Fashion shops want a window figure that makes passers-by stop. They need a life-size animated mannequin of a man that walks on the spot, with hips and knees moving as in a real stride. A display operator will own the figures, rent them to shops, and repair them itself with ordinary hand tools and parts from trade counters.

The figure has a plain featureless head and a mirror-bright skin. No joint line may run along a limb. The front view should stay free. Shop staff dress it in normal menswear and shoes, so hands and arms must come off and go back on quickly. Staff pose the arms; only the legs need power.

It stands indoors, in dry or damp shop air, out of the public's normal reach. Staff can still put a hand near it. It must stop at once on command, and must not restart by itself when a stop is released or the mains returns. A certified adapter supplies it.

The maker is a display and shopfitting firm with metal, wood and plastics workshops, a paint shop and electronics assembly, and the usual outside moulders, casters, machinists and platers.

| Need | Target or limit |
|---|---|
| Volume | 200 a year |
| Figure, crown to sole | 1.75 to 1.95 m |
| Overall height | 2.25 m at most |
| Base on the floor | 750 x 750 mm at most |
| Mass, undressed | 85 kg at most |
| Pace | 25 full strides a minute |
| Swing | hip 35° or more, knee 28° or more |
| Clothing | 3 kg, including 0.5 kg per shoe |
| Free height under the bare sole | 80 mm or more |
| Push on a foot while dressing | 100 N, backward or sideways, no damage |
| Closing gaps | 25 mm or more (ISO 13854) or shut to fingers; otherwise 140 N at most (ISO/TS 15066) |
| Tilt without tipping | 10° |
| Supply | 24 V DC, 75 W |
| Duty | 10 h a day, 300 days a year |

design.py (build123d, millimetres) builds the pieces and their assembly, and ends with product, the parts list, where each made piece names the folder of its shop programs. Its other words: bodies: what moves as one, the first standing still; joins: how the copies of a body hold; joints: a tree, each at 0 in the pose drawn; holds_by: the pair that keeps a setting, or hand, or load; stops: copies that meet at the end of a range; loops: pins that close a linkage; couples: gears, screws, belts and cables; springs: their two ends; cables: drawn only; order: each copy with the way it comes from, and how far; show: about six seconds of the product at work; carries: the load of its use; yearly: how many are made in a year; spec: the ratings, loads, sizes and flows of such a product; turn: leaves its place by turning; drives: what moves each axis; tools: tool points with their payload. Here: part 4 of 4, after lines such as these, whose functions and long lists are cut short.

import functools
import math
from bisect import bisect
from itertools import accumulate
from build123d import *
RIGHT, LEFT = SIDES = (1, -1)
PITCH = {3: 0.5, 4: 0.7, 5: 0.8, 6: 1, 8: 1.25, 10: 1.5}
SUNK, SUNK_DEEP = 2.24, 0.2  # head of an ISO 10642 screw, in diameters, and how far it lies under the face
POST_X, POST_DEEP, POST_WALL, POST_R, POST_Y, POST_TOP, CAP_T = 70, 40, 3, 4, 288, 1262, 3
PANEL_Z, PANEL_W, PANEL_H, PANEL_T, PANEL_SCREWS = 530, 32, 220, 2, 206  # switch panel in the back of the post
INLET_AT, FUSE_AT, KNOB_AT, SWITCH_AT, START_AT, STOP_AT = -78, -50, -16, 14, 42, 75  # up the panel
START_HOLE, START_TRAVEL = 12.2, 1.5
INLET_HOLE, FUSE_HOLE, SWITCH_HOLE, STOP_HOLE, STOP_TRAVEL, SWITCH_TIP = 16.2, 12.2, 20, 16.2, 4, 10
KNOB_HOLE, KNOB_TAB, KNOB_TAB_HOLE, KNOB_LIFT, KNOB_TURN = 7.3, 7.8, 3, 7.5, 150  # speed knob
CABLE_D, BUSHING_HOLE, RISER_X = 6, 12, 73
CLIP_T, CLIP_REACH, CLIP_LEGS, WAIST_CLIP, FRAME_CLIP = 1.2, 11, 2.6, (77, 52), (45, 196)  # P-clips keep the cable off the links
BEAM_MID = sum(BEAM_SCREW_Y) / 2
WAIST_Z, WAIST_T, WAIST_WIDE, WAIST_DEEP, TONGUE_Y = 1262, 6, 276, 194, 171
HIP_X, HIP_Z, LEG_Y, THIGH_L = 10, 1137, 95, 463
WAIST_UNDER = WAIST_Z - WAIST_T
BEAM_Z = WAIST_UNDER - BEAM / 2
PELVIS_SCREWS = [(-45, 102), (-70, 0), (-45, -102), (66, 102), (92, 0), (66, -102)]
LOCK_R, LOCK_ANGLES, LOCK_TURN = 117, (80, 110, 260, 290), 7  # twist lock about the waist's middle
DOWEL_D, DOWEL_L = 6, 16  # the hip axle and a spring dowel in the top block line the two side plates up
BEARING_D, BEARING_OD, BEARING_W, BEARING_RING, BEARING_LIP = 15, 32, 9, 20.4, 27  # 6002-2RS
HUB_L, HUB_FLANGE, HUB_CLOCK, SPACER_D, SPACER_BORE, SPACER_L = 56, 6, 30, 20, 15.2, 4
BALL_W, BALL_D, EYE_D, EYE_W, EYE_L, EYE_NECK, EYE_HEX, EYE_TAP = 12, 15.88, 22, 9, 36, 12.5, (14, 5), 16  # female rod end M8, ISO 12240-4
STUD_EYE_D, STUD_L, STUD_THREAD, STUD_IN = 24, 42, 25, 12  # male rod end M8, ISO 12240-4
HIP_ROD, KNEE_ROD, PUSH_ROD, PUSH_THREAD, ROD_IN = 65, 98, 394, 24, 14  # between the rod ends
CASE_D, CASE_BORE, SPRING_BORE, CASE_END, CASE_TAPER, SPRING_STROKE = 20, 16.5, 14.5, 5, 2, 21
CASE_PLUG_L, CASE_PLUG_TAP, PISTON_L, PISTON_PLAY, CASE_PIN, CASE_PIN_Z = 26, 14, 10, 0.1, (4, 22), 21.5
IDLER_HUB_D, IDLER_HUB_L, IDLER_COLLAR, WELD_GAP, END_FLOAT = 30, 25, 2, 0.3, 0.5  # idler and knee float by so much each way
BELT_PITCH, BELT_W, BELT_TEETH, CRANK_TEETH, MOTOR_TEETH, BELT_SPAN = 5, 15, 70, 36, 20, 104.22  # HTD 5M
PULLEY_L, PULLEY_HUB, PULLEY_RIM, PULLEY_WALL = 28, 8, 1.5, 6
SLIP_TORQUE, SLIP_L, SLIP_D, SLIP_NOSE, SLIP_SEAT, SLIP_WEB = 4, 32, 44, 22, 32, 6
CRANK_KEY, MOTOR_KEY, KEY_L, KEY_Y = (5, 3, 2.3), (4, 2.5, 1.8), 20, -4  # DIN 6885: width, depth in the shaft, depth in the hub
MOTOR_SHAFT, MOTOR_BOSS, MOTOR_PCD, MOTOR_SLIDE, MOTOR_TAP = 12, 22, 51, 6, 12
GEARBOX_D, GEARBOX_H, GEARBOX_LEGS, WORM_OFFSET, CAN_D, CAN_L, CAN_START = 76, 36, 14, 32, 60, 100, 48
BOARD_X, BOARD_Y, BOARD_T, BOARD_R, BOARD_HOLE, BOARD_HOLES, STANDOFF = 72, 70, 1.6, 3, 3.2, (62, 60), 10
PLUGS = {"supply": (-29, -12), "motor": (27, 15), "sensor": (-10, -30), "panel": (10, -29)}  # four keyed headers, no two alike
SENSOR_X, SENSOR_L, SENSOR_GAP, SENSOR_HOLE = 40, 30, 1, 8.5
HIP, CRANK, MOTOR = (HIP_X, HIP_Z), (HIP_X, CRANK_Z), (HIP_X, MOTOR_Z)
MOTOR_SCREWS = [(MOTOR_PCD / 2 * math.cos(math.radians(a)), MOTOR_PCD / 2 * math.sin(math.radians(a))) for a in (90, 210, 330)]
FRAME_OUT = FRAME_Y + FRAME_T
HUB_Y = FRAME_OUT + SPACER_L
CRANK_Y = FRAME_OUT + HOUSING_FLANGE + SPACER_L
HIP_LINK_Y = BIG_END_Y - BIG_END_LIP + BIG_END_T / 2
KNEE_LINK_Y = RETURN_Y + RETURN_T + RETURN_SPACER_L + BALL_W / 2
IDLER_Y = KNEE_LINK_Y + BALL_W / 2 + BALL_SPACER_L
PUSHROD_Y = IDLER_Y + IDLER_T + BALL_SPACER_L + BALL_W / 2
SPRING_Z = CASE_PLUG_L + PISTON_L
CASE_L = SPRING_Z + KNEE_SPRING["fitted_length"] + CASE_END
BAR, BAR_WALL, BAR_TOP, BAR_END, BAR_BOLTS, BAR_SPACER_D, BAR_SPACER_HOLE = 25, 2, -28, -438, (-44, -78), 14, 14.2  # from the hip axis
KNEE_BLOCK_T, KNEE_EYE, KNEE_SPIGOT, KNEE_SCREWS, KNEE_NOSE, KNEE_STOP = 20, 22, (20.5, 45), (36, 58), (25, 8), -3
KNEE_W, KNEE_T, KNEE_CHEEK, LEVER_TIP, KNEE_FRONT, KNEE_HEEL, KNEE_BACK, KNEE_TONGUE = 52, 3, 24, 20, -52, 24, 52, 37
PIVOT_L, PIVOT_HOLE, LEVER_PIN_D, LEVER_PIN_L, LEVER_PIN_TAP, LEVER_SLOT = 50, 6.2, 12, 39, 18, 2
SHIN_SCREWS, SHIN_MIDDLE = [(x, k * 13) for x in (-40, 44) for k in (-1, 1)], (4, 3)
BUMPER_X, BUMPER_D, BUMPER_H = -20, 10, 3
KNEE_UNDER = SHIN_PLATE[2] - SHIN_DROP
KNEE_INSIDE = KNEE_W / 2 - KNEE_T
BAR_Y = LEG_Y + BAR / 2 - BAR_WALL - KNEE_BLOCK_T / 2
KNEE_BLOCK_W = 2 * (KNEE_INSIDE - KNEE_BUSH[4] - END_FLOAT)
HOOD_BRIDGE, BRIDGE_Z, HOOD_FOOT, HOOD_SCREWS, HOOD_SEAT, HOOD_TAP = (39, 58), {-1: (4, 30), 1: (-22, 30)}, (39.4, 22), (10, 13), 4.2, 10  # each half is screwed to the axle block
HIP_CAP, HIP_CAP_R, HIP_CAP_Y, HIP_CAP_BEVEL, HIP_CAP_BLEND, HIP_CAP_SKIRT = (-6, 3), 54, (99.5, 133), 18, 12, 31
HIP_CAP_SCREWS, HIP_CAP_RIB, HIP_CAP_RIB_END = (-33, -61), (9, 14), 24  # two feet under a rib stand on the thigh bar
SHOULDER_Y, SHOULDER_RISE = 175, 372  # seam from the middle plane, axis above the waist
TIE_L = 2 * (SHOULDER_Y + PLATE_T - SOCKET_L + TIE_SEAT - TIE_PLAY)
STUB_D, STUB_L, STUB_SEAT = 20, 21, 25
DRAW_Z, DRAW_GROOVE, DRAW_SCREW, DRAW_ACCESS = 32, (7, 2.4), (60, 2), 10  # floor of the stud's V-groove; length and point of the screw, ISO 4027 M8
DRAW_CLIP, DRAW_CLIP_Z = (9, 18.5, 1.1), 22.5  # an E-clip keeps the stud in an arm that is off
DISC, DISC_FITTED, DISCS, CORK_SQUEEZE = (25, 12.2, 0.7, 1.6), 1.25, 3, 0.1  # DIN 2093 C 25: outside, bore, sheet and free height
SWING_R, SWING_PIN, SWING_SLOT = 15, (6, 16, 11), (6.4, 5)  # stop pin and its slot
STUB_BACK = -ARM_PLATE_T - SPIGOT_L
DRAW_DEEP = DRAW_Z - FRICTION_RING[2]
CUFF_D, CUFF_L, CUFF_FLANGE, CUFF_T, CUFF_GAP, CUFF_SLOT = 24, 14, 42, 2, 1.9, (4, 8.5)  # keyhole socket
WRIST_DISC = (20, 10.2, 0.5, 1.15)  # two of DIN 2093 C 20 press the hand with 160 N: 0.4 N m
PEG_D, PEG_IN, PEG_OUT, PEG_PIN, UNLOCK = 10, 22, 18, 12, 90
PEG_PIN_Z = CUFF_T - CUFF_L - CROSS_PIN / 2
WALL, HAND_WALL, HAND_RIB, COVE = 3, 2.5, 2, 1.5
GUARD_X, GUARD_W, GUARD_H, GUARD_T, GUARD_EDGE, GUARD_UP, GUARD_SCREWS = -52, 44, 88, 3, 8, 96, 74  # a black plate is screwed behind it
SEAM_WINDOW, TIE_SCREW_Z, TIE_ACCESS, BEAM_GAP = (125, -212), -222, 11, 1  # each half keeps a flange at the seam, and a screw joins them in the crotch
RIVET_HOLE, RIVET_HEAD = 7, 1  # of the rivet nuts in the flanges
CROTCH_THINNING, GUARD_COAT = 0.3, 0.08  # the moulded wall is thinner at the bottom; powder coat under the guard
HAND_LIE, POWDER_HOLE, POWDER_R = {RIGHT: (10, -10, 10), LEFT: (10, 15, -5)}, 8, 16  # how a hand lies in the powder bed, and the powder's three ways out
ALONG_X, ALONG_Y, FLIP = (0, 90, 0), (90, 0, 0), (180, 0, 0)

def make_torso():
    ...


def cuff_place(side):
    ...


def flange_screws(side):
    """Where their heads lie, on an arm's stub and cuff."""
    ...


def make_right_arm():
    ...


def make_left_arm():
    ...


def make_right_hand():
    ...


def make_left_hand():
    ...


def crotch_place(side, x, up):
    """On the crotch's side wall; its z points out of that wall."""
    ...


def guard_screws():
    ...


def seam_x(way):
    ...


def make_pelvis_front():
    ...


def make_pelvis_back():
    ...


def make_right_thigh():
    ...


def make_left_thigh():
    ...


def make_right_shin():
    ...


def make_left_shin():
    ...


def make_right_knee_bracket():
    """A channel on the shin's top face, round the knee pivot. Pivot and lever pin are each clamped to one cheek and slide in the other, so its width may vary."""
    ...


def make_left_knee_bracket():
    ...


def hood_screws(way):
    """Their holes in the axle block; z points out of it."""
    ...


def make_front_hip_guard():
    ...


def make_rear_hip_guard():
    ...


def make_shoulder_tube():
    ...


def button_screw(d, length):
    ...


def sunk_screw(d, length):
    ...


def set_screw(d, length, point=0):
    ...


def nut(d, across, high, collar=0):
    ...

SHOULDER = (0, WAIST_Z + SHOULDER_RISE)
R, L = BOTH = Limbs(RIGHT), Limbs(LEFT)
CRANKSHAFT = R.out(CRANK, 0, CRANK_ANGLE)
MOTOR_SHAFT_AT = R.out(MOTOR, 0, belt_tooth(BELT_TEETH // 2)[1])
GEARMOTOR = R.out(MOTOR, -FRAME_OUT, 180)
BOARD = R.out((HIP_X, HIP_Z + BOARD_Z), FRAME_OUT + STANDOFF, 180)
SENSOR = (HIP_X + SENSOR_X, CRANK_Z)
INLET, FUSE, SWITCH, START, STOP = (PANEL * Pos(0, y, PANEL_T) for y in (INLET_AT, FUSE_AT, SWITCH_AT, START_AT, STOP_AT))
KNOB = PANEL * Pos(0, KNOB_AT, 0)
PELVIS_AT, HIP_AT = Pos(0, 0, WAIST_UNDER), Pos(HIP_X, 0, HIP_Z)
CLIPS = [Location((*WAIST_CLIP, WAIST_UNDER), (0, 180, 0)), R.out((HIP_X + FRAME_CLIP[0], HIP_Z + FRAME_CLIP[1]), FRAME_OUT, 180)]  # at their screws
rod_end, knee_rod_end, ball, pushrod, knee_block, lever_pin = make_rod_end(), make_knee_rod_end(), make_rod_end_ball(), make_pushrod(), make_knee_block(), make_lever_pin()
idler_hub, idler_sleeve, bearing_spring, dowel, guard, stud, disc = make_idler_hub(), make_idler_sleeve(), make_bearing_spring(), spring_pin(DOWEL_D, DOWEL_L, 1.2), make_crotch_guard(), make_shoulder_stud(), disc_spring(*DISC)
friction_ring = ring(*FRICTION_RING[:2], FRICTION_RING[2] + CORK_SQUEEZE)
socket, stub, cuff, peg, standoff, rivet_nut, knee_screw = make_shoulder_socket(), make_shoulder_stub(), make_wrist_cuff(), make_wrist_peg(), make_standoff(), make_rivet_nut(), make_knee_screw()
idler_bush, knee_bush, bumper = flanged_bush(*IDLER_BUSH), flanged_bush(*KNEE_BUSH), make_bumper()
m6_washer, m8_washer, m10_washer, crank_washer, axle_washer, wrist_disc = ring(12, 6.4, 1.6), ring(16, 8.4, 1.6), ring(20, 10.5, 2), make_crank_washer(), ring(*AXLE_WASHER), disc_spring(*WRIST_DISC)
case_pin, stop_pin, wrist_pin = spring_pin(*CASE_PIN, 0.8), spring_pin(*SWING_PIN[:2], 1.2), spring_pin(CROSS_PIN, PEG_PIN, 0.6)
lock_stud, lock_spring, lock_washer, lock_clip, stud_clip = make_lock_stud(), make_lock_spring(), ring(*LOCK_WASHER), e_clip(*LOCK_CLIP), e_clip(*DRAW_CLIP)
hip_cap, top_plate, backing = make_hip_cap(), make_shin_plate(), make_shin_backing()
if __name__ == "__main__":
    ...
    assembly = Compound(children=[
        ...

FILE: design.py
        *[L.out(s.knee, -s.side * LEG_Y, s.hip) * knee_block for s in BOTH],  # Knee block
        *[s.back(s.down(THIGH_L - z), BAR_Y - BAR / 2) * button_screw(6, 16) for s in BOTH for z in KNEE_SCREWS],  # Knee block screw
        *[place * Pos(0, 0, KNEE_BLOCK_W / 2) * knee_bush for s in BOTH for place in (s.out(s.knee, LEG_Y), s.back(s.knee, LEG_Y))],  # Knee bush
        R.shin_top * make_right_knee_bracket(),  # Right knee bracket-1
        L.shin_top * make_left_knee_bracket(),  # Left knee bracket-1
        *[s.shin_plates[0] * top_plate for s in BOTH],  # Shin plate
        *[s.shin_plates[1] * backing for s in BOTH],  # Shin backing
        *[s.shin_top * Pos(x, y, KNEE_UNDER + KNEE_T) * button_screw(5, 16) for s in BOTH for x, y in SHIN_SCREWS],  # Bracket screw
        *[s.shin_top * Location((BUMPER_X, 0, KNEE_UNDER + KNEE_T), FLIP) * bumper for s in BOTH],  # Knee bumper
        *[s.out(s.knee, LEG_Y - KNEE_INSIDE + PIVOT_L) * knee_screw for s in BOTH],  # Knee pivot
        *[s.back(s.knee, LEG_Y - KNEE_W / 2) * nut(6, 10, 7, 1.8) for s in BOTH],  # Knee nut
        *[s.out(s.lever_pin, PUSHROD_Y - BALL_W / 2) * lever_pin for s in BOTH],  # Lever pin
        *[s.out(s.lever_pin, LEG_Y + KNEE_W / 2) * button_screw(8, 30) for s in BOTH],  # Lever screw

        HIP_AT * make_front_hip_guard(),  # Front hip guard-1
        HIP_AT * make_rear_hip_guard(),  # Rear hip guard-1
        *[HIP_AT * place * Pos(0, 0, HOOD_SEAT) * button_screw(5, 12) for k in BRIDGE_Z for place in hood_screws(k)],  # Hip guard screw
        *[s.cap * hip_cap for s in BOTH],  # Hip cap
        *[s.cap * Pos(HIP_CAP[1] - z, 0, HIP_CAP_Y[1] - HIP_CAP_Y[0]) * button_screw(3, 30) for s in BOTH for z in HIP_CAP_SCREWS],  # Hip cap screw
        R.thigh * make_right_thigh(),  # Right thigh-1
        L.thigh * make_left_thigh(),  # Left thigh-1
        R.shin * make_right_shin(),  # Right shin-1
        L.shin * make_left_shin(),  # Left shin-1
        PELVIS_AT * make_pelvis_front(),  # Pelvis front-1
        PELVIS_AT * make_pelvis_back(),  # Pelvis back-1
        *[Pos(x, y, WAIST_UNDER - RIVET_HEAD) * rivet_nut for x, y in PELVIS_SCREWS],  # Pelvis nut
        *[Pos(x, y, WAIST_Z - SUNK_DEEP) * sunk_screw(5, 20) for x, y in PELVIS_SCREWS],  # Pelvis screw
        PELVIS_AT * Location((seam_x(-1), 0, TIE_SCREW_Z), ALONG_X) * rivet_nut,  # Crotch nut-1
        PELVIS_AT * Location((seam_x(1) + WALL, 0, TIE_SCREW_Z), ALONG_X) * button_screw(5, 16),  # Crotch screw-1
        *[PELVIS_AT * crotch_place(side, GUARD_X, GUARD_UP) * Pos(0, 0, -WALL - GUARD_COAT - GUARD_T) * guard for side in SIDES],  # Crotch guard
        *[PELVIS_AT * place * button_screw(4, 8) for place in guard_screws()],  # Guard screw
        Pos(0, 0, WAIST_Z) * make_torso(),  # Torso-1
        *[s.socket * socket for s in BOTH],  # Shoulder socket
        R.out(SHOULDER, -TIE_L / 2) * make_shoulder_tube(),  # Shoulder tube-1
        *[s.stub * stub for s in BOTH],  # Shoulder stub
        *[s.stub * Pos(SWING_R, 0, SWING_PIN[1] - SWING_PIN[2]) * stop_pin for s in BOTH],  # Shoulder stop pin
        *[s.stub * friction_ring for s in BOTH],  # Friction ring
        *[s.stub * stud for s in BOTH],  # Shoulder stud
        *[s.stub * Location((0, 0, STUB_BACK - (k + 0.5) * DISC_FITTED), (0, 0, 0) if k % 2 else FLIP) * Pos(0, 0, -DISC[3] / 2) * disc for s in BOTH for k in range(DISCS)],  # Disc spring
        *[s.stub * Pos(0, 0, DRAW_CLIP_Z) * stud_clip for s in BOTH],  # Stud clip
        *[s.socket * Location((DRAW_GROOVE[0] / 2 + DRAW_SCREW[0], 0, -DRAW_DEEP), ALONG_X) * set_screw(8, *DRAW_SCREW) for s in BOTH],  # Shoulder screw
        R.arm * make_right_arm(),  # Right arm-1
        L.arm * make_left_arm(),  # Left arm-1
        *[s.arm * cuff_place(s.side) * cuff for s in BOTH],  # Wrist cuff
        *[s.arm * place * Pos(0, 0, -SUNK_DEEP) * sunk_screw(3, 10) for s in BOTH for place in flange_screws(s.side)],  # Flange screw
        *[s.wrist * peg for s in BOTH],  # Wrist peg
        *[s.wrist * Location((1 - PEG_D / 2 + PEG_PIN, 0, PEG_PIN_Z), ALONG_X) * wrist_pin for s in BOTH],  # Wrist pin
        *[s.wrist * Location((0, 0, CUFF_T + (k + 0.5) * CUFF_GAP / 2), FLIP if k else (0, 0, 0)) * Pos(0, 0, -WRIST_DISC[3] / 2) * wrist_disc for s in BOTH for k in range(2)],  # Wrist spring
        R.wrist * Rot(*HAND_LIE[RIGHT]).inverse() * make_right_hand(),  # Right hand-1
        L.wrist * Rot(*HAND_LIE[LEFT]).inverse() * make_left_hand(),  # Left hand-1
    ])


# ---------------------------------------------------------------- Product
def copies(name, *numbers):
    return [f"{name}-{k}" for k in numbers]


def every(name, count):
    return copies(name, *range(1, count + 1))


def own(s, name, count=1, *which):
    """One side's copies of a piece that each side has count of."""
    return copies(name, *[k + count * (s.side == LEFT) for k in which or range(1, count + 1)])


def one(s, name, count=1, which=1):
    return own(s, name, count, which)[0]


def handed(s, name):
    return f"{s.name.capitalize()} {name}-1"


def point(place, *at):
    return [round(v, 3) for v in (place * Pos(*at)).position] if at else [round(v, 3) for v in place.position]


def way(place, *direction):
    return [round(v, 6) for v in (place * Pos(*direction)).position - place.position]


def thread(d, start, end, male=False, pitch=None):
    return {"male": male, "d": d, "pitch": pitch or PITCH[d], "from": list(start), "to": list(end)}


def made(material, finish, *names, **more):
    return {name: {"folder": name.lower().replace(" ", "_"), "material": material, "finish": finish, **more} for name in names}


def standard(name, finish="blackened steel"):
    return {"bought": name, "finish": finish}


def unit(name, material, finish, grams, *threads, **more):
    return {"bought": name, "material": material, "finish": finish, "grams": grams, **({"threads": list(threads)} if threads else {}), **more}


def hinge(name, on, moves, at, y, **more):
    return {"name": name, "type": "hinge", "on": on, "moves": moves, "at": [at[0], y, at[1]], "axis": [0, 1, 0], **more}


def put(names, direction, travel):
    return {"put": [names] if isinstance(names, str) else names, "from": list(direction), "travel": travel}


def group(name, first, *steps):
    return {"group": name, "steps": [{"put": [first] if isinstance(first, str) else first}, *steps]}


def wire(d, colour, *points):
    return {"d": d, "finish": colour, "through": [["stand", *map(list, p)] for p in points]}


UP, DOWN, FORWARD, BACKWARD, TO_RIGHT, TO_LEFT = (0, 0, 1), (0, 0, -1), (-1, 0, 0), (1, 0, 0), (0, 1, 0), (0, -1, 0)
BLACK, BRIGHT = "black paint", "chrome"
GEARMOTOR_NAME = "DC worm gear motor 24 V 50 W, 60:1, 45 rpm, 5 N m, shaft 12 mm keyed"
ROD_END_NAME = "female rod end M8, right-hand, bore 8, 10 kN"
KNEE_ROD_END_NAME = "rod end M8, male, right-hand, bore 8, 10 kN"
SLIP_NAME = f"friction torque limiter, 2 to 10 N m, set to {SLIP_TORQUE} N m, bore {BEARING_D} keyed, with HTD 5M pulley, {CRANK_TEETH} teeth"
START_NAME = "panel push button 12 mm, momentary, flush, 2 A"
INLET_NAME = "GX aviation connector, 16 mm panel socket, 2 pins, 125 V, 7 A"
FUSE_NAME = "panel fuse holder 5 x 20, M12, with fuse T 2 A"
SWITCH_NAME = "round rocker switch, hole 20, on-off, 6 A 250 V"
POT_NAME = "rotary potentiometer 16 mm, 10k linear, D shaft 20, M7"
STOP_NAME = "emergency stop button 16 mm, 30 mm head, twist release, 1 NC"


def spring_pin_unit(d, length, kilonewtons, grams):
    return unit(f"slotted spring pin ISO 8752 {d} x {length}, heavy duty, {kilonewtons} kN", "spring steel", "blackened steel", grams)


def link_eyes(k):
    """The eyes that are screwed on a link's rod; the pushrod's lower eye is on its spring case."""
    return range(2 * k, min(2 * k + 2, 5))


def link_copies(s, k):
    ends = [c for e in link_eyes(k) for c in (own(s, "Rod end", 4, e) if e else [one(s, "Big end"), one(s, "Link bearing outer ring")])]
    return [*ends, *(one(s, "Rod nut", 6, e + 1) for e in link_eyes(k)), one(s, ("Hip link", "Knee link", "Pushrod")[k])]

def side_bodies(s):
    return {
        f"{s.name} hip link": link_copies(s, 0),
        f"{s.name} knee link": link_copies(s, 1),
        f"{s.name} pushrod": [*link_copies(s, 2), one(s, "Spring piston")],
        f"{s.name} spring case": [*(one(s, n) for n in ("Spring case", "Case plug", "Case pin", "Knee spring", "Knee rod end")), one(s, "Rod nut", 6, 6)],
        f"{s.name} idler": [*(one(s, n) for n in ("Idler lever", "Idler hub", "Idler bolt", "Idler nut")), *own(s, "Idler bush", 2), *own(s, "Rod end ball", 4, 3, 4), *own(s, "Ball spacer", 3, 2, 3)],
        f"{s.name} thigh": [handed(s, "thigh"), handed(s, "thigh bar"), *(one(s, n) for n in ("Hip hub", "Hip rocker", "Link screw", "Shell stay", "Lower shell stay", "Knee block", "Hip cap")), *own(s, "Hub screw", 3), *own(s, "Shell cushion", 4),
                            one(s, "Rod end ball", 4), one(s, "Ball spacer", 3), one(s, "Link washer", 2),
                            *(c for n in ("Hip bearing outer ring", "Bar spacer", "Bar bolt", "Stay bolt", "Shell screw", "Knee block screw", "Knee bush", "Hip cap screw") for c in own(s, n, 2))],
        f"{s.name} shin": [handed(s, "shin"), handed(s, "knee bracket"), *(one(s, n) for n in ("Knee bumper", "Knee pivot", "Knee nut", "Lever pin", "Lever screw", "Knee rod end ball", "Shin plate", "Shin backing")), *own(s, "Bracket screw", 4)],
        f"{s.name} arm": [handed(s, "arm"), *(one(s, n) for n in ("Shoulder stub", "Shoulder stop pin", "Friction ring", "Wrist cuff")), *own(s, "Disc spring", DISCS), *own(s, "Flange screw", 6)],
        f"{s.name} hand": [handed(s, "hand"), *(one(s, n) for n in ("Wrist peg", "Wrist pin")), *own(s, "Wrist spring", 2)],
    }


def crank_copies(s):
    return [*(one(s, n) for n in ("Crank bearing inner ring", "Crank", "Link bearing inner ring", "Return crank", "Return spacer", "Return screw")), *own(s, "Crank washer", 2), *own(s, "Crank screw", 2),
            *own(s, "Shaft spacer", 5, 1, 3, 4), one(s, "Rod end ball", 4, 2), one(s, "Link washer", 2, 2)]


def side_joins(s):
    return [
        *([one(s, a), one(s, b), "press"] for a, b in (("Link bearing outer ring", "Big end"), ("Link bearing inner ring", "Crank"), ("Case pin", "Spring case"), ("Case pin", "Case plug"), ("Shoulder stop pin", "Shoulder stub"), ("Wrist pin", "Wrist peg"))),
        [one(s, "Crank bearing inner ring"), "Crankshaft-1", "press"], *([one(s, "Frame dowel"), c, "press"] for c in ("Top block-1", one(s, "Frame plate"))), [one(s, "Idler hub"), one(s, "Idler lever"), "weld"],
        *([c, one(s, b), "press"] for a, b in (("Hip bearing outer ring", "Hip hub"), ("Idler bush", "Idler hub"), ("Knee bush", "Knee block")) for c in own(s, a, 2)),
        [one(s, "Shin backing"), handed(s, "shin"), "glue"],  # bedded in epoxy on the uneven inner face
        *([c, one(s, "Shell stay" if k < 2 else "Lower shell stay"), "glue"] for k, c in enumerate(own(s, "Shell cushion", 4))),
        [one(s, "Spring piston"), one(s, "Pushrod"), "glue"],  # high-strength thread locker
        [one(s, "Knee bumper"), handed(s, "knee bracket"), "glue"],
        [one(s, "Friction ring"), one(s, "Shoulder stub"), "glue"],  # bonded with two-part epoxy on the abraded face, as a clutch facing is
        [one(s, "Shoulder socket"), "Torso-1", "glue"], [one(s, "Shoulder socket"), "Shoulder tube-1", "glue"],
        [one(s, "Shoulder stub"), handed(s, "arm"), "glue"], [one(s, "Wrist cuff"), handed(s, "arm"), "glue"], [one(s, "Wrist peg"), handed(s, "hand"), "glue"],
    ]


SEATED = {f"{s.name} knee spring": 0 for s in BOTH}  # in walking, the preload keeps both pistons on their plugs


def side_joints(s):
    n, k = s.name, s.side
    return [
        hinge(f"{n} hip", "stand", f"{n} thigh", HIP, k * (HUB_Y + HUB_L / 2)),
        hinge(f"{n} knee", f"{n} thigh", f"{n} shin", s.knee, k * LEG_Y),
        hinge(f"{n} idler", "stand", f"{n} idler", HIP, k * (IDLER_Y + IDLER_HUB_L / 2)),
        hinge(f"{n} crank pin", "crank", f"{n} hip link", s.crank_pin, k * HIP_LINK_Y),
        hinge(f"{n} return pin", "crank", f"{n} knee link", s.return_pin, k * KNEE_LINK_Y),
        hinge(f"{n} pushrod", f"{n} idler", f"{n} pushrod", s.idler_pin, k * PUSHROD_Y),
        {"name": f"{n} knee spring", "type": "slide", "on": f"{n} pushrod", "moves": f"{n} spring case", "at": point(s.case, 0, 0, SPRING_Z), "axis": way(s.case, 0, 0, -1), "range": [0, SPRING_STROKE],
         "after": {joint: 0 for joint in ("crank", *SEATED) if n not in joint}, "holds_by": [one(s, "Case plug"), one(s, "Spring piston")]},  # the spring keeps them together
        hinge(f"{n} shoulder", "stand", f"{n} arm", SHOULDER, k * (SHOULDER_Y - STUB_L / 2), range=s.swing, holds_by=[one(s, "Friction ring"), one(s, "Shoulder socket")]),
        {"name": f"{n} wrist", "type": "hinge", "on": f"{n} arm", "moves": f"{n} hand", "at": point(s.wrist), "axis": way(s.wrist, 0, 0, 1), "holds_by": [one(s, "Wrist spring", 2), one(s, "Wrist cuff")]},
    ]


def side_loops(s):
    return [{"between": [f"{s.name} {a}", f"{s.name} {b}"], "at": [foot[0], s.side * y, foot[1]], "axis": [0, 1, 0]} for (a, b), (_, foot, y) in zip((("hip link", "thigh"), ("knee link", "idler"), ("spring case", "shin")), s.links)]


def link_group(s, k):
    steps = []
    for e in link_eyes(k):
        along = way(s.eyes[e], -1, 0, 0)
        steps += [put(one(s, "Rod nut", 6, e + 1), along, 30), put([one(s, "Rod end", 4, e), one(s, "Rod end ball", 4, e)] if e else one(s, "Big end"), along, 30)]
        if not e:
            steps.append(put([one(s, "Link bearing outer ring"), one(s, "Link bearing inner ring")], (0, s.side, 0), 15))
    if k == 2:
        down = way(s.case, 0, 0, -1)
        steps += [*(put(one(s, n), down, 100) for n in ("Spring case", "Knee spring", "Spring piston", "Case plug")), put(one(s, "Case pin"), way(s.case, 0, 1, 0), 25),
                  group(f"{s.name} knee eye", [one(s, "Knee rod end"), one(s, "Knee rod end ball")], put(one(s, "Rod nut", 6, 6), way(s.case, 0, 0, 1), 20)), put(f"@{s.name} knee eye", down, 20)]
    return group(f"{s.name} link {k + 1}", link_copies(s, k)[-1], *steps)


def housing_steps(s):
    out = (0, s.side, 0)
    return [put(one(s, "Bearing housing"), out, 40), put(own(s, "Housing screw", 3), out, 20), put(one(s, "Bearing spring"), out, 30), put([one(s, "Crank bearing outer ring"), one(s, "Crank bearing inner ring")], out, 30)]


def linkage_steps(s):
    n, out, back = s.name, (0, s.side, 0), (0, -s.side, 0)
    inner, outer = ([one(s, "Hip bearing outer ring", 2, k), one(s, "Hip bearing inner ring", 2, k)] for k in (1, 2))
    return [
        put(own(s, "Shaft spacer", 5, 1, 5), out, 100),
        {"put": [one(s, "Crank")], "path": [[0, s.side * 20, 0], [0, s.side * 150, 60]]}, put(one(s, "Crank washer", 2), out, 20), put(one(s, "Crank screw", 2), out, 20),
        link_group(s, 0), {"put": [f"@{n} link 1"], "path": [[0, s.side * 24, 0], *([way(s.eyes[0], -200, 0, 0)] if s is R else [[-10, 0, 0], [0, 0, -110], [150, 0, 0]])]},
        group(f"{n} rocker", one(s, "Hip hub"), put(inner, back, 20), put(one(s, "Axle spacer"), out, 50), put(outer, out, 20), put(one(s, "Hip rocker"), out, 30), put(own(s, "Hub screw", 3), back, 45)),
        put(f"@{n} rocker", out, 95), put(one(s, "Ball spacer", 3), BACKWARD, 30), put(one(s, "Link washer", 2), back, 20), put(one(s, "Link screw"), back, 26),
        put(one(s, "Shaft spacer", 5, 3), out, 20), put(one(s, "Return crank"), out, 20), put(one(s, "Crank washer", 2, 2), out, 16), put(one(s, "Crank screw", 2, 2), out, 17),
        link_group(s, 1), put(f"@{n} link 2", way(s.eyes[2], -s.side, 0, 0), 200), put(one(s, "Return spacer"), FORWARD, 30), put(one(s, "Link washer", 2, 2), out, 20), put(one(s, "Return screw"), out, 35),
        put([one(s, "Shaft spacer", 5, 2), one(s, "Ball spacer", 3, 2)], out, 40), put(one(s, "Idler sleeve"), out, 35),
        group(f"{n} idler", one(s, "Idler lever"), put(one(s, "Idler hub"), out, 20), put(one(s, "Idler bush", 2), back, 20), put(one(s, "Idler bush", 2, 2), out, 20)), put(f"@{n} idler", out, 35),
        put(one(s, "Ball spacer", 3, 3), out, 20), link_group(s, 2), put(f"@{n} link 3", out, 30), put(one(s, "Idler bolt"), out, 60), put(one(s, "Idler nut"), back, 15),
        put(one(s, "Axle washer"), out, 20), put(one(s, "Axle screw"), out, 20),
    ]


def bar_steps(s):
    n, out, back = s.name, (0, s.side, 0), (0, -s.side, 0)
    front, rear = way(s.thigh, -1, 0, 0), way(s.thigh, 1, 0, 0)
    return [
        group(f"{n} bar", one(s, "Knee block"), put(one(s, "Knee bush", 2), out, 20), put(one(s, "Knee bush", 2, 2), back, 20),
              put(handed(s, "thigh bar"), way(s.thigh, 0, 0, 1), 60), put(own(s, "Knee block screw", 2), back, 20), put(own(s, "Bar spacer", 2), back, 30)),
        put(f"@{n} bar", rear, 110), put(own(s, "Bar bolt", 2), out, 50),
        {"put": [one(s, "Shell stay"), one(s, "Lower shell stay")], "path": [way(s.thigh, -6, 0, 0), [0, -20 * s.side, 0], way(s.thigh, -80, 0, 0)]}, put(own(s, "Stay bolt", 2), rear, 40), put(own(s, "Shell cushion", 4), front, 10),
        put(one(s, "Hip cap"), out, 40), put(own(s, "Hip cap screw", 2), out, 35),
    ]


def leg_steps(s):
    n, out, back = s.name, (0, s.side, 0), (0, -s.side, 0)
    front, top = way(s.thigh, -1, 0, 0), way(s.shin_top, 0, 0, 1)
    lifted = {"aside": {handed(s, "thigh"): way(s.thigh, -3, 0, 10)}}  # the shell, still unscrewed, is lifted clear of the lever pin
    posted = {"put": [one(s, "Shin backing")], "turn": {"at": point(s.shin_top, -55, 0, -90), "axis": list(TO_RIGHT), "angle": 45}, "path": [way(s.shin_top, 20, 0, 15), way(s.shin_top, -100, 0, 100)]}  # on a wire hook
    return [
        {"put": [handed(s, "thigh")], "path": [way(s.thigh, *move) for move in ((-2, 0, -10), (-2, 0, -20), (-5, 0, -14), (-11, 0, -28), (0, 0, -460))]},
        group(f"{n} shin", handed(s, "shin"), posted, put(one(s, "Shin plate"), top, 20), put(handed(s, "knee bracket"), top, 20), put(own(s, "Bracket screw", 4), top, 30), put(one(s, "Knee bumper"), top, 30)),
        put(f"@{n} shin", way(s.shin_top, 0, 0, -1), 60), put(one(s, "Knee pivot"), out, 65), put(one(s, "Knee nut"), back, 20),
        put(one(s, "Lever pin"), back, 45) | lifted, put(one(s, "Lever screw"), out, 35) | lifted, put(own(s, "Shell screw", 2), front, 20),
    ]


def guard_steps(s):
    wall = crotch_place(s.side, 0, 0)
    return [{"put": [one(s, "Crotch guard")], "path": [[20, 0, 0], way(wall, 0, 0, 130)]}, put(own(s, "Guard screw", 2), way(wall, 0, 0, 1), 12)]


def arm_steps(s):
    n, out, back, hand_way = s.name, (0, s.side, 0), (0, -s.side, 0), way(s.wrist, 0, 0, 1)
    return [
        group(f"{n} hand", handed(s, "hand"), put(one(s, "Wrist peg"), way(s.wrist, 0, 0, -1), 30), *(put(c, way(s.wrist, 0, 0, -1), 30) for c in own(s, "Wrist spring", 2, 2, 1)), put(one(s, "Wrist pin"), way(s.wrist, 1, 0, 0), 15)),
        group(f"{n} stub", one(s, "Shoulder stub"), put([one(s, "Shoulder stop pin"), one(s, "Friction ring")], back, 30), *(put(c, out, 10) for c in own(s, "Disc spring", DISCS)),
              put(one(s, "Shoulder stud"), out, 60), put(one(s, "Stud clip"), way(s.stub, -1, 0, 0), 20)),
        group(f"{n} arm", handed(s, "arm"), put(f"@{n} stub", back, 25), put(own(s, "Flange screw", 6, 1, 2, 3), back, 15), put(one(s, "Wrist cuff"), hand_way, 20), put(own(s, "Flange screw", 6, 4, 5, 6), hand_way, 15),
              put(f"@{n} hand", hand_way, 30) | {"turn": {"at": point(s.wrist), "axis": hand_way, "angle": UNLOCK}}),
        put(f"@{n} arm", out, 150), put(one(s, "Shoulder screw"), BACKWARD, 80),
    ]


def tab(place, x, y, z, out=1):
    """A wire's end on a terminal behind the switch panel."""
    return (point(place, x, y, z), (-out, 0, 0))


def header(name, height):
    return (point(BOARD, *PLUGS[name], BOARD_T + height), TO_LEFT)


def clipped(k, direction):
    return (point(CLIPS[k], -CLIP_REACH, 0, CABLE_D / 2 + CLIP_T), direction)


CORES, SPLIT = (-18, POST_Y, PANEL_Z + STOP_AT + 38), point(CLIPS[1], -CLIP_REACH, 16, CABLE_D / 2 + CLIP_T)  # where the cores leave the cable's sheath
MOTOR_LEAD = point(GEARMOTOR, -WORM_OFFSET, CAN_START + CAN_L, -GEARBOX_LEGS - GEARBOX_H / 2)

product = {
    "name": "Walking display mannequin",
    "yearly": 200,
    "pieces": {
        **made("PA6", "chrome", "Torso", "Right arm", "Left arm", "Right shin", "Left shin"),
        **made("PA6", "chrome", "Right thigh", "Left thigh", "Pelvis front", "Pelvis back", inside="black plastic"),
        **made("PA12", "chrome", "Right hand", "Left hand"),
        **made("mild steel S235", BLACK, "Base slab", "Foot plate", "Bracket upright", "Bracket brace", "Post", "Support arm", "Clamp plate", "Waist plate", "Frame plate", "Right thigh bar", "Left thigh bar", "Shin plate"),
        **made("steel DC01", BLACK, "Base cover", "Switch panel", "Crotch guard"),
        **made("mild steel S235", "blackened steel", "Post plug", "Pushrod", "Shin backing"),
        **made("structural steel S355", "blackened steel", "Return crank", "Hip rocker", "Idler lever", "Idler hub", "Right knee bracket", "Left knee bracket"),
        **made("alloy steel 42CrMo4", "steel", "Crankshaft", "Crank", "Hip axle", "Idler sleeve"),  # bought quenched and tempered
        **made("free-cutting steel 11SMnPb30", "blackened steel", "Shaft spacer", "Axle spacer", "Ball spacer", "Bar spacer", "Return spacer", "Arm sleeve", "Frame sleeve", "Crank washer", "Lever pin", "Case plug", "Spring piston"),
        **made("free-cutting steel 11SMnPb30", "zinc steel", "Wrist cuff", "Wrist peg", "Shoulder socket", "Shoulder stud", "Lock stud"),
        **made("spring steel", "steel", "Knee spring", "Lock spring"),
        **made("PETG", "black plastic", "Front hip guard", "Rear hip guard", "Hip cap"),
        **made("aluminium 6061-T6", "black anodised aluminium", "Frame block", "Top block", "Axle block", "Bearing housing", "Hip hub", "Big end", "Knee block", "Shell stay", "Lower shell stay", "Spring case"),
        **made("aluminium 6061-T6", "aluminium", "Shoulder tube", "Shoulder stub"),
        **made("FR4", "green", "Control board"),
        "Rubber foot": unit("rubber foot 40 x 10 with steel washer, screw hole M6, 40 kg", "rubber", "black rubber", 14),
        "Foot screw": standard("ISO7380 M6x12"), "Base screw": standard("ISO10642 M10x30"), "Plug washer": standard("ISO7089 M10"), "Plug screw": standard("ISO7380 M10x35"),
        "Post washer": standard("ISO7089 M10", BRIGHT), "Post bolt": standard("ISO4762 M10x65", BRIGHT),
        "Post cap": unit("tube end plug or cap, plug for tube 70 x 40 x 3", "LDPE", "black plastic", 12),
        "Cable bushing": unit("nylon snap bushing for a 12 mm hole, 3 mm panel", "PA6", "black plastic", 0.45, flexible=True),
        "Waist bushing": unit("nylon snap bushing for a 12 mm hole, 6 mm panel", "PA6", "black plastic", 0.6, flexible=True),
        "Cable clip": unit("nylon P-clip 6 mm, 10 wide, M4, black", "pa6", "black plastic", 0.65, flexible=True), "Clip washer": standard("ISO7089 M4"), "Clip screw": standard("ISO7380 M4x8"),
        "Panel screw": standard("ISO7380 M3x6"),
        "Speed pot": unit(POT_NAME, "zinc steel", "zinc steel", 6.5, thread(7, (0, 0, 1), (0, 0, 7), True, 0.75)), "Speed pot shaft": unit(POT_NAME, "aluminium", "aluminium", 1.6),
        "Speed pot nut": unit(POT_NAME, "nickel brass", "nickel", 0.8, thread(7, (0, 0, 2), (0, 0, 4.5), False, 0.75)),
        "Speed knob": unit("control knob for shaft 6 mm D, 15 x 16, black", "abs", "black plastic", 1.9),
        "Power inlet": unit(INLET_NAME, "zinc alloy, nickel plated", "nickel", 11.7, thread(16, (0, 0, 0), (0, 0, 11.5), True, 1)),
        "Power inlet nut": unit(INLET_NAME, "brass, nickel plated", "nickel", 1.4, thread(16, (0, 0, 2), (0, 0, 4), False, 1)),
        "Fuse holder": unit(FUSE_NAME, "pa6", "black plastic", 6, thread(12, (0, 0, 0), (0, 0, -10), True, 1)),
        "Fuse holder nut": unit(FUSE_NAME, "pa6", "black plastic", 0.4, thread(12, (0, 0, 0), (0, 0, 3), False, 1)),
        "Power switch": unit(SWITCH_NAME, "pa6", "black plastic", 4.1), "Power switch rocker": unit(SWITCH_NAME, "pc", "black plastic", 1.6),
        "Start switch": unit(START_NAME, "stainless steel", "steel", 7, thread(12, (0, 0, 0), (0, 0, -12), True, 0.75)), "Start button": unit(START_NAME, "stainless steel", "steel", 1),
        "Start switch nut": unit(START_NAME, "nickel brass", "nickel", 1.4, thread(12, (0, 0, -5), (0, 0, -2), False, 0.75)),
        "Emergency stop": unit(STOP_NAME, "pa6", "black plastic", 5, thread(16, (0, 0, -9.5), (0, 0, -0.5), True, 1)),
        "Emergency stop head": unit(STOP_NAME, "pa6", "red plastic", 6),
        "Emergency stop nut": unit(STOP_NAME, "pa6", "grey plastic", 1.5, thread(16, (0, 0, -5.9), (0, 0, -2), False, 1)),
        "Emergency stop contacts": unit(STOP_NAME, "pa6", "grey plastic", 5),
        "Arm bolt": standard("ISO10642 M8x60"), "Strut bolt": standard("ISO4762 M8x60"), "Torso screw": standard("ISO4762 M6x12"), "Lock washer": standard("ISO7089 M5"), "Lock clip": standard("DIN6799 3.2"),
        "Frame screw": standard("ISO7380 M6x20"), "Block screw": standard("ISO7380 M6x20"), "Housing screw": standard("ISO7380 M5x10"),
        "Frame dowel": spring_pin_unit(DOWEL_D, DOWEL_L, 26.04, 2.1),
        "Bearing spring": unit("wave spring washer for a 32 mm bearing, 31.6 x 26.4 x 0.4, 50 N", "spring steel", "blackened steel", 0.75, flexible=True),
        **{f"{place} bearing {part} ring": standard("BEARING 6002", "steel") for place in ("Crank", "Link", "Hip") for part in ("outer", "inner")},
        "Gearmotor": unit(GEARMOTOR_NAME, "steel and die-cast aluminium", BLACK, 1600, *(thread(6, (x, y, 0), (x, y, -MOTOR_TAP)) for x, y in MOTOR_SCREWS)),
        "Gearmotor shaft": unit(GEARMOTOR_NAME, "steel", "steel", 62),
        "Motor washer": standard("ISO7089 M6"), "Motor screw": standard("ISO7380 M6x16"),
        "Motor key": unit("parallel key DIN6885 A 4 x 4 x 20, steel C45", "steel C45", "steel", 2.4),
        "Crank key": unit("parallel key DIN6885 A 5 x 5 x 20, steel C45", "steel C45", "steel", 3.7),
        "Motor pulley": unit(f"timing pulley HTD 5M, {MOTOR_TEETH} teeth, 15 mm belt, bore {MOTOR_SHAFT}, keyway", "aluminium", "aluminium", 38, thread(5, *[(MOTOR_SHAFT / 2 + r, 0, (PULLEY_L - PULLEY_HUB) / 2) for r in (PULLEY_WALL, MOTOR_KEY[2])])),
        "Pulley screw": standard("ISO4026 M5x6"), "Slip hub": unit(SLIP_NAME, "steel", "blackened steel", 180), "Crank pulley": unit(SLIP_NAME, "aluminium", "aluminium", 42),
        "Belt": unit("timing belt round-tooth 5 mm, 15 wide, endless, 350 long, 70 teeth", "rubber", "black rubber", 20, flexible=True),
        "Park sensor": unit("Hall gear-tooth sensor M8 x 1, 30 long, 5 to 24 V, open collector", "stainless steel", BRIGHT, 9, thread(8, (0, 0, 0), (0, 0, -SENSOR_L), True, 1)),
        "Sensor nut": standard("ISO4035 M8x1", BRIGHT),
        "Standoff": unit("male-female hexagon standoff M3 x 10 + 6, 5.5 across flats, brass", "brass", "brass", 2.23, thread(3, (0, 0, -0.75), (0, 0, -6), True), thread(3, (0, 0, STANDOFF), (0, 0, STANDOFF - 6))),
        "Board screw": standard("ISO7380 M3x6", BRIGHT),
        "Crank screw": standard("ISO10642 M6x16"),
        "Rod end": unit(ROD_END_NAME, "zinc steel", "zinc steel", 32.7, thread(8, (0, 0, -EYE_L), (0, 0, EYE_TAP - EYE_L))), "Rod end ball": unit(ROD_END_NAME, "bearing steel", "chrome", 10.3),
        "Knee rod end": unit(KNEE_ROD_END_NAME, "zinc steel", "zinc steel", 30, thread(8, (0, 0, -STUD_L), (0, 0, STUD_THREAD - STUD_L), True)), "Knee rod end ball": unit(KNEE_ROD_END_NAME, "bearing steel", "chrome", 10.3),
        "Case pin": spring_pin_unit(*CASE_PIN, 11.24, 1.3), "Return screw": standard("ISO7380 M8x30"),
        "Rod nut": standard("ISO4035 M8"), "Hip link": standard(f"ROD M8x{HIP_ROD}"), "Knee link": standard(f"ROD M8x{KNEE_ROD}"),
        "Link washer": standard("ISO7089 M8"), "Link screw": standard("ISO7380 M8x25"), "Axle set screw": standard("ISO4026 M6x10"), "Hub screw": standard("ISO7380 M5x12"),
        "Idler bush": unit("flanged composite bush 20 x 23 x 11.5, flange 30", "steel, lined with bronze and PTFE", "steel", 12), "Idler bolt": standard("ISO7380 M8x50"), "Idler nut": standard("ISO7040 M8"),
        "Axle washer": unit("thick hardened washer DIN 6340 M8, 23 x 4", "steel", "blackened steel", 11), "Axle screw": standard("ISO7380 M8x16"),
        "Bar bolt": standard("ISO4762 M8x45"), "Stay bolt": standard("ISO4762 M5x12"), "Shell screw": standard("ISO7380 M5x16", BRIGHT),
        "Shell cushion": standard("FOOT 10x3", "black rubber"), "Hip guard screw": standard("ISO7380 M5x12"), "Hip cap screw": standard("ISO7380 M3x30"),
        "Knee block screw": standard("ISO7380 M6x16"), "Knee bush": unit("flanged sintered bush 8 x 12 x 8, flange 16 x 2", "sintered bronze", "bronze", 4.48),
        **{name: unit("blind rivet nut M5, flat head, sheet 0.5-3, steel", "zinc steel", "zinc steel", 1.96, thread(5, (0, 0, -6.5), (0, 0, -12))) for name in ("Pelvis nut", "Crotch nut")},
        "Bracket screw": standard("ISO7380 M5x16", BRIGHT), "Knee bumper": standard("FOOT 10x3", "black rubber"),
        "Knee pivot": unit("shoulder screw 8 x 50, M6, ISO 7379", "steel", "blackened steel", 27, thread(6, (0, 0, -PIVOT_L), (0, 0, -PIVOT_L - 11), True)),
        "Knee nut": standard("ISO7040 M6", BRIGHT), "Lever screw": standard("ISO7380 M8x30"),
        "Pelvis screw": standard("ISO10642 M5x20"), "Crotch screw": standard("ISO7380 M5x16"), "Guard screw": standard("ISO7380 M4x8", BRIGHT),
        "Shoulder stop pin": spring_pin_unit(*SWING_PIN[:2], 26.04, 2.1), "Stud clip": standard("DIN6799 9"),
        "Shoulder screw": unit("cone-point socket set screw ISO 4027 M8 x 60, 45H", "alloy steel, hardened", "blackened steel", 18, thread(8, (0, 0, 0), (0, 0, -57), True)),
        "Disc spring": unit("disc spring DIN 2093 C, 25 x 12.2 x 0.7, 600 N", "spring steel", "blackened steel", 2.1, flexible=True),
        "Friction ring": unit("plain cork-rubber friction washer 56 x 44 x 1", "rubber NBR with cork", "black rubber", 0.7),
        "Flange screw": unit("countersunk thread-forming screw for plastics 3 x 10", "zinc steel", "zinc steel", 0.7, thread(3, (0, 0, -2), (0, 0, -10), True, -1.3)),
        "Wrist pin": unit("slotted spring pin ISO 8752 3 x 12, heavy duty, 6.32 kN", "spring steel", "blackened steel", 0.39, flexible=True),
        "Wrist spring": unit("disc spring DIN 2093 C, 20 x 10.2 x 0.5, 254 N", "spring steel", "blackened steel", 0.9, flexible=True),
    },
    "bodies": {
        "stand": ["Base slab-1"],
        "motor": ["Gearmotor shaft-1", "Motor key-1", "Motor pulley-1", "Pulley screw-1"],
        "crank": ["Crankshaft-1", "Crank key-1", "Slip hub-1", "Crank pulley-1", *crank_copies(R), *crank_copies(L)],
        **side_bodies(R), **side_bodies(L),
        "speed knob": ["Speed pot shaft-1", "Speed knob-1"],
        "switch rocker": ["Power switch rocker-1"],
        "start button": ["Start button-1"],
        "stop button": ["Emergency stop head-1"],
    },
    # Screws, nuts and set screws of the drive and the legs are fitted with medium thread locker, unless they have a lock nut. Those of the torso, the shoulders and the hip guards are fitted dry.
    "joins": [
        ["Bracket brace-1", "Bracket upright-1", "weld"], ["Bracket brace-2", "Bracket upright-1", "weld"], ["Support arm-1", "Post-1", "weld"],  # MIG, ground flush
        ["Post cap-1", "Post-1", "press"], ["Power switch-1", "Switch panel-1", "snap"], ["Speed knob-1", "Speed pot shaft-1", "press"],
        ["Cable bushing-1", "Support arm-1", "snap"], ["Cable bushing-2", "Post-1", "snap"], ["Waist bushing-1", "Waist plate-1", "snap"],
        *([f"Pelvis nut-{k}", "Pelvis front-1" if x < 0 else "Pelvis back-1", "crimp"] for k, (x, y) in enumerate(PELVIS_SCREWS, 1)),
        ["Crotch nut-1", "Pelvis front-1", "crimp"],
        *side_joins(R), *side_joins(L),
    ],
    "joints": [
        hinge("crank", "stand", "crank", CRANK, 0, after=SEATED),
        hinge("motor", "stand", "motor", MOTOR, -FRAME_OUT),
        *side_joints(R), *side_joints(L),
        {"name": "speed", "type": "hinge", "on": "stand", "moves": "speed knob", "at": point(KNOB), "axis": list(FORWARD), "range": [-KNOB_TURN, KNOB_TURN], "holds_by": ["Speed pot shaft-1", "Speed pot-1"]},
        {"name": "power switch", "type": "hinge", "on": "stand", "moves": "switch rocker", "at": point(SWITCH), "axis": way(SWITCH, -1, 0, 0), "range": [0, 2 * SWITCH_TIP], "holds_by": ["Power switch rocker-1", "Power switch-1"]},
        {"name": "start", "type": "slide", "on": "stand", "moves": "start button", "at": point(START), "axis": list(FORWARD), "range": [0, START_TRAVEL], "holds_by": ["Start button-1", "Start switch-1"]},
        {"name": "emergency stop", "type": "slide", "on": "stand", "moves": "stop button", "at": point(STOP), "axis": list(FORWARD), "range": [0, STOP_TRAVEL], "holds_by": ["Emergency stop head-1", "Emergency stop-1"]},
    ],
    "stops": [{"joint": f"{s.name} shoulder", "at": end, "between": [one(s, "Shoulder stop pin"), one(s, "Shoulder socket")]} for s in BOTH for end in s.swing]
             + [{"joint": f"{s.name} knee spring", "at": end, "between": [one(s, n), one(s, "Spring piston")]} for s in BOTH for end, n in ((0, "Case plug"), (SPRING_STROKE, "Spring case"))],
    "springs": [{"copy": one(s, "Knee spring"), "from": [f"{s.name} pushrod", point(s.case, 0, 0, SPRING_Z)], "to": [f"{s.name} spring case", point(s.case, 0, 0, CASE_L - CASE_END)]} for s in BOTH],
    "loops": [*side_loops(R), *side_loops(L)],
    "couples": [{"follows": "motor", "drive": "crank", "between": ["Motor pulley-1", "Crank pulley-1"], "belt": "Belt-1"}],  # a new belt goes in with the right side plate off, over the motor pulley first
    "drives": [{"joint": "crank", "by": ["Gearmotor-1", "Gearmotor shaft-1"], "rated": SLIP_TORQUE, "peak": SLIP_TORQUE, "speed": 150}],  # the motor could give 8.5 N m; the slip hub passes no more than this
    "tools": [{"on": handed(s, "shin"), "at": point(s.shin, -70, 0, -490), "payload_kg": 0.5} for s in BOTH],  # a shoe on each foot
    "carries": [{"on": ["Torso-1"], "newtons": 20}],  # clothes
    # 24 V, 5 A from a certified adapter outside, which is not drawn: power inlet, fuse T 2 A, power switch, emergency stop, the two 1 mm2 cores of the cable up the post, header J1, relay K1.
    #   The emergency stop breaks this rail, and K1 drops. Only the start button (header J4, one 0.14 mm2 core) wakes the board again: releasing the stop, or the mains coming back, starts nothing, even with K1 welded.
    #   The button first charges the bridge's capacitor through 100 ohm, so K1 closes without inrush.
    #   Gearmotor, 3 A rated, 2 ohm: H-bridge that limits itself to 2.9 A, header J2, 2 x 0.75 mm2 lead. The worm holds it; there is no brake.
    # 5 V, 20 mA from the board's regulator: controller, speed pot (header J4, three 0.14 mm2 cores) and park sensor (header J3, 3 x 0.14 mm2 lead).
    # The controller starts softly and parks the legs when the knob is at its lowest; moving them by hand then starts nothing.
    # If the sensor misses a stride, it backs the legs off, turns the bridge off and drops K1.
    "cables": [
        wire(2, "red plastic", tab(INLET, 3.8, 0, -14), (point(INLET, 3.8, 8, -38),), tab(FUSE, 0, -3.5, -33, -1)),
        wire(2, "red plastic", tab(FUSE, 0, 3.5, -33), (point(KNOB, 0, 0, -42),), tab(SWITCH, 0, -3.5, -22, -1)),
        wire(2, "red plastic", tab(SWITCH, 0, 3.5, -22), (point(START, 0, 0, -50),), tab(STOP, 0, -6.7, -34, -1)),
        wire(2, "red plastic", tab(STOP, 0, 6.7, -34), ((CORES[0], POST_Y + 1, CORES[2]), UP)),
        wire(1.2, "red plastic", tab(STOP, 0, 6.7, -34), (point(STOP, 5, -10, -46),), tab(START, 2.5, 0, -23, -1)),
        wire(1.2, "grey plastic", tab(START, -2.5, 0, -23), (point(START, -9, 20, -46),), ((CORES[0] - 1.5, POST_Y, CORES[2]), UP)),
        wire(2, "black plastic", tab(INLET, -3.8, 0, -14), (point(FUSE, -6, 0, -55), UP), ((CORES[0], POST_Y - 1, CORES[2]), UP)),
        *(wire(1.2, "grey plastic", tab(KNOB, x, -16.5, -3.8), (point(KNOB, 7 + x / 3, 12, -48),), ((CORES[0] + 1.5, POST_Y + x / 4, CORES[2]), UP)) for x in (-5, 0, 5)),
        wire(CABLE_D, "black rubber", (CORES, UP), ((0, POST_Y + 5, BEAM_Z - 120), UP), ((0, POST_Y + 5, BEAM_Z - 22), UP), ((0, POST_Y - 17, BEAM_Z), TO_LEFT), ((0, BEAM_MID + 19, BEAM_Z), TO_LEFT), ((19, BEAM_MID, BEAM_Z), BACKWARD),
             ((31, BEAM_MID, BEAM_Z), BACKWARD), ((54, 100, BEAM_Z),), ((80, 76, BEAM_Z + 11),), clipped(0, TO_LEFT), ((86, 33, BEAM_Z + 11),), ((80, 14, BEAM_Z - 3), TO_LEFT), ((RISER_X, 0, WAIST_UNDER - 6), UP), ((RISER_X, 0, WAIST_Z + 8), UP), clipped(1, UP), (SPLIT, UP)),
        wire(4, "red plastic", (SPLIT, UP), ((56, 50, 1410),), ((44, 68, 1448),), header("supply", 11)),
        wire(3, "grey plastic", (SPLIT, UP), ((40, 48, 1400),), ((6, 62, 1434),), header("panel", 7)),
        wire(5, "black rubber", (MOTOR_LEAD, UP), ((MOTOR_LEAD[0], -15, MOTOR_LEAD[2] + 32), TO_RIGHT), ((12, 56, 1552),), ((-17, 72, 1510), DOWN), header("motor", 10)),
        wire(3, "black rubber", ((SENSOR[0], CRANK_Y - SENSOR_GAP - SENSOR_L, SENSOR[1]), TO_LEFT), ((60, -13, 1312),), ((62, 2, 1350),), ((60, 20, 1385),), ((44, 40, 1418),), ((24, 58, 1434),), header("sensor", 6)),
    ],
    "order": [
        {"put": ["Base slab-1"]}, put(every("Rubber foot", 4), DOWN, 20), put(every("Foot screw", 4), DOWN, 20), put("Base cover-1", UP, 30), put("Foot plate-1", UP, 10),
        group("bracket", "Bracket upright-1", put("Bracket brace-1", BACKWARD, 20), put("Bracket brace-2", FORWARD, 20)),
        group("post", "Post-1", put("Support arm-1", TO_LEFT, 20), put("Post plug-1", DOWN, 120), put("@bracket", TO_LEFT, 20), put(every("Post washer", 4), TO_LEFT, 10), put(every("Post bolt", 4), TO_LEFT, 70)),
        put("@post", UP, 20), put(every("Base screw", 3), DOWN, 40), put("Plug washer-1", DOWN, 10), put("Plug screw-1", DOWN, 40),

        put(every("Arm sleeve", 4), UP, 50), put("Cable bushing-1", BACKWARD, 15), {"put": ["Cable bushing-2"], "path": [[0, 12, 0], [0, 0, 40]]},
        group("panel", "Switch panel-1", put("Power inlet-1", FORWARD, 20), put("Power inlet nut-1", BACKWARD, 20), put("Fuse holder-1", BACKWARD, 40), put("Fuse holder nut-1", FORWARD, 40),
              put(["Speed pot-1", "Speed pot shaft-1"], FORWARD, 30), put("Speed pot nut-1", BACKWARD, 25), put("Speed knob-1", BACKWARD, 20),
              put(["Power switch-1", "Power switch rocker-1"], BACKWARD, 30), put(["Start switch-1", "Start button-1"], BACKWARD, 30), put("Start switch nut-1", FORWARD, 30),
              put(["Emergency stop-1", "Emergency stop head-1"], BACKWARD, 20), put("Emergency stop nut-1", FORWARD, 20), put("Emergency stop contacts-1", FORWARD, 20)),
        put("@panel", BACKWARD, 45), put(every("Panel screw", 2), BACKWARD, 10), put("Post cap-1", UP, 20),
        group("drive", "Waist plate-1",
              put("Waist bushing-1", UP, 15), put(every("Lock stud", 4), UP, 30), put(every("Lock spring", 4), DOWN, 20), put(every("Lock washer", 4), DOWN, 10), put(every("Lock clip", 4), FORWARD, 8),
              put(copies("Frame block", 1, 2), DOWN, 20), put(every("Block screw", 4), UP, 30),
              group("top block", "Top block-1", put("Frame dowel-1", TO_RIGHT, 15), put("Frame dowel-2", TO_LEFT, 15)),
              put("Frame plate-2", UP, 200), put("@top block", TO_RIGHT, 30), put("Axle block-1", TO_RIGHT, 30), put(own(L, "Frame screw", 8, 1, 2, 3, 4, 5, 6), TO_LEFT, 25), *housing_steps(L),
              put(["Gearmotor-1", "Gearmotor shaft-1"], TO_LEFT, 60), put(every("Motor washer", 3), TO_RIGHT, 10), put(every("Motor screw", 3), TO_RIGHT, 20),
              put("Motor key-1", way(MOTOR_SHAFT_AT, 1, 0, 0), 6), put("Motor pulley-1", TO_RIGHT, 40), put("Pulley screw-1", way(MOTOR_SHAFT_AT, 1, 0, 0), 10), put("Belt-1", TO_RIGHT, 60),
              group("crankshaft", "Crankshaft-1", put("Crank key-1", way(CRANKSHAFT, 1, 0, 0), 10), put(["Slip hub-1", "Crank pulley-1"], TO_RIGHT, 60), *(put(one(s, "Shaft spacer", 5, 4), (0, s.side, 0), 30) for s in BOTH)),
              put("@crankshaft", TO_RIGHT, 70),
              {"put": ["Frame plate-1"], "path": [[0, 25, 0], [0, 0, 200]]}, put("Hip axle-1", TO_LEFT, 150), put("Axle set screw-1", DOWN, 15),
              put(own(L, "Frame screw", 8, 7, 8), TO_LEFT, 25), put(own(R, "Frame screw", 8), TO_RIGHT, 25), *housing_steps(R),
              put("Sensor nut-2", BACKWARD, 25), put("Park sensor-1", TO_RIGHT, 35), put("Sensor nut-1", TO_RIGHT, 15),
              put(every("Standoff", 4), TO_RIGHT, 10), put("Control board-1", TO_RIGHT, 10), put(every("Board screw", 4), TO_RIGHT, 10)),
        put("@drive", TO_LEFT, 100), put("Clamp plate-1", DOWN, 10), put(every("Arm bolt", 4), UP, 65), put("Frame sleeve-1", BACKWARD, 50), put("Strut bolt-1", TO_LEFT, 65),
        *linkage_steps(R), *linkage_steps(L), *(put(f"{name}-{k}", way(place, 0, 0, 1), 15) for k, place in enumerate(CLIPS, 1) for name in ("Cable clip", "Clip washer", "Clip screw")),
        *bar_steps(R), *bar_steps(L), put("Front hip guard-1", FORWARD, 120), put("Rear hip guard-1", BACKWARD, 120), put(copies("Hip guard screw", 1, 2), FORWARD, 60), put(copies("Hip guard screw", 3, 4), BACKWARD, 60),
        *leg_steps(R), *leg_steps(L),
        group("pelvis front", "Pelvis front-1", put(copies("Pelvis nut", 1, 2, 3), UP, 20), put("Crotch nut-1", BACKWARD, 20), *guard_steps(R), *guard_steps(L)), put("@pelvis front", FORWARD, 200),
        group("pelvis back", "Pelvis back-1", put(copies("Pelvis nut", 4, 5, 6), UP, 20)), put("@pelvis back", BACKWARD, 200), put(every("Pelvis screw", 6), UP, 25), put("Crotch screw-1", BACKWARD, 130),
        group("torso", "Torso-1", put("Shoulder socket-1", TO_RIGHT, 50), put("Shoulder tube-1", TO_LEFT, 340), put("Shoulder socket-2", TO_LEFT, 50)),
        put("@torso", UP, 330) | {"turn": {"at": [HIP_X, 0, WAIST_Z], "axis": [0, 0, 1], "angle": LOCK_TURN}},
        put("Torso screw-1", DOWN, 250),  # straight up through the left leg opening, in front of the thigh
        *arm_steps(R), *arm_steps(L),
    ],
    "show": [
        {"move": {"right shoulder": -25, "left shoulder": 30, "right wrist": -30, "left wrist": -20}, "seconds": 0.8},
        {"move": {"right shoulder": 0, "left shoulder": 0, "right wrist": 0, "left wrist": 0}, "seconds": 0.8},
        {"move": {"crank": 720, **SEATED}, "seconds": 4.8, "steady": True},
    ],
    "spec": {
        "grams": 70000, "volts": 24, "watts": 75,
        "loads": [{"on": "Left shin-1", "newtons": 100, "way": list(BACKWARD), "at": point(L.shin, -30, 0, -480)},  # a shoe is pushed on: knee spring and slip hub give way, and at the end of the stride the links bear it
                  {"on": "Left shin-1", "newtons": 100, "way": list(TO_LEFT), "at": point(L.shin, -30, 0, -480)}],  # and sideways, where nothing gives way
    },
}
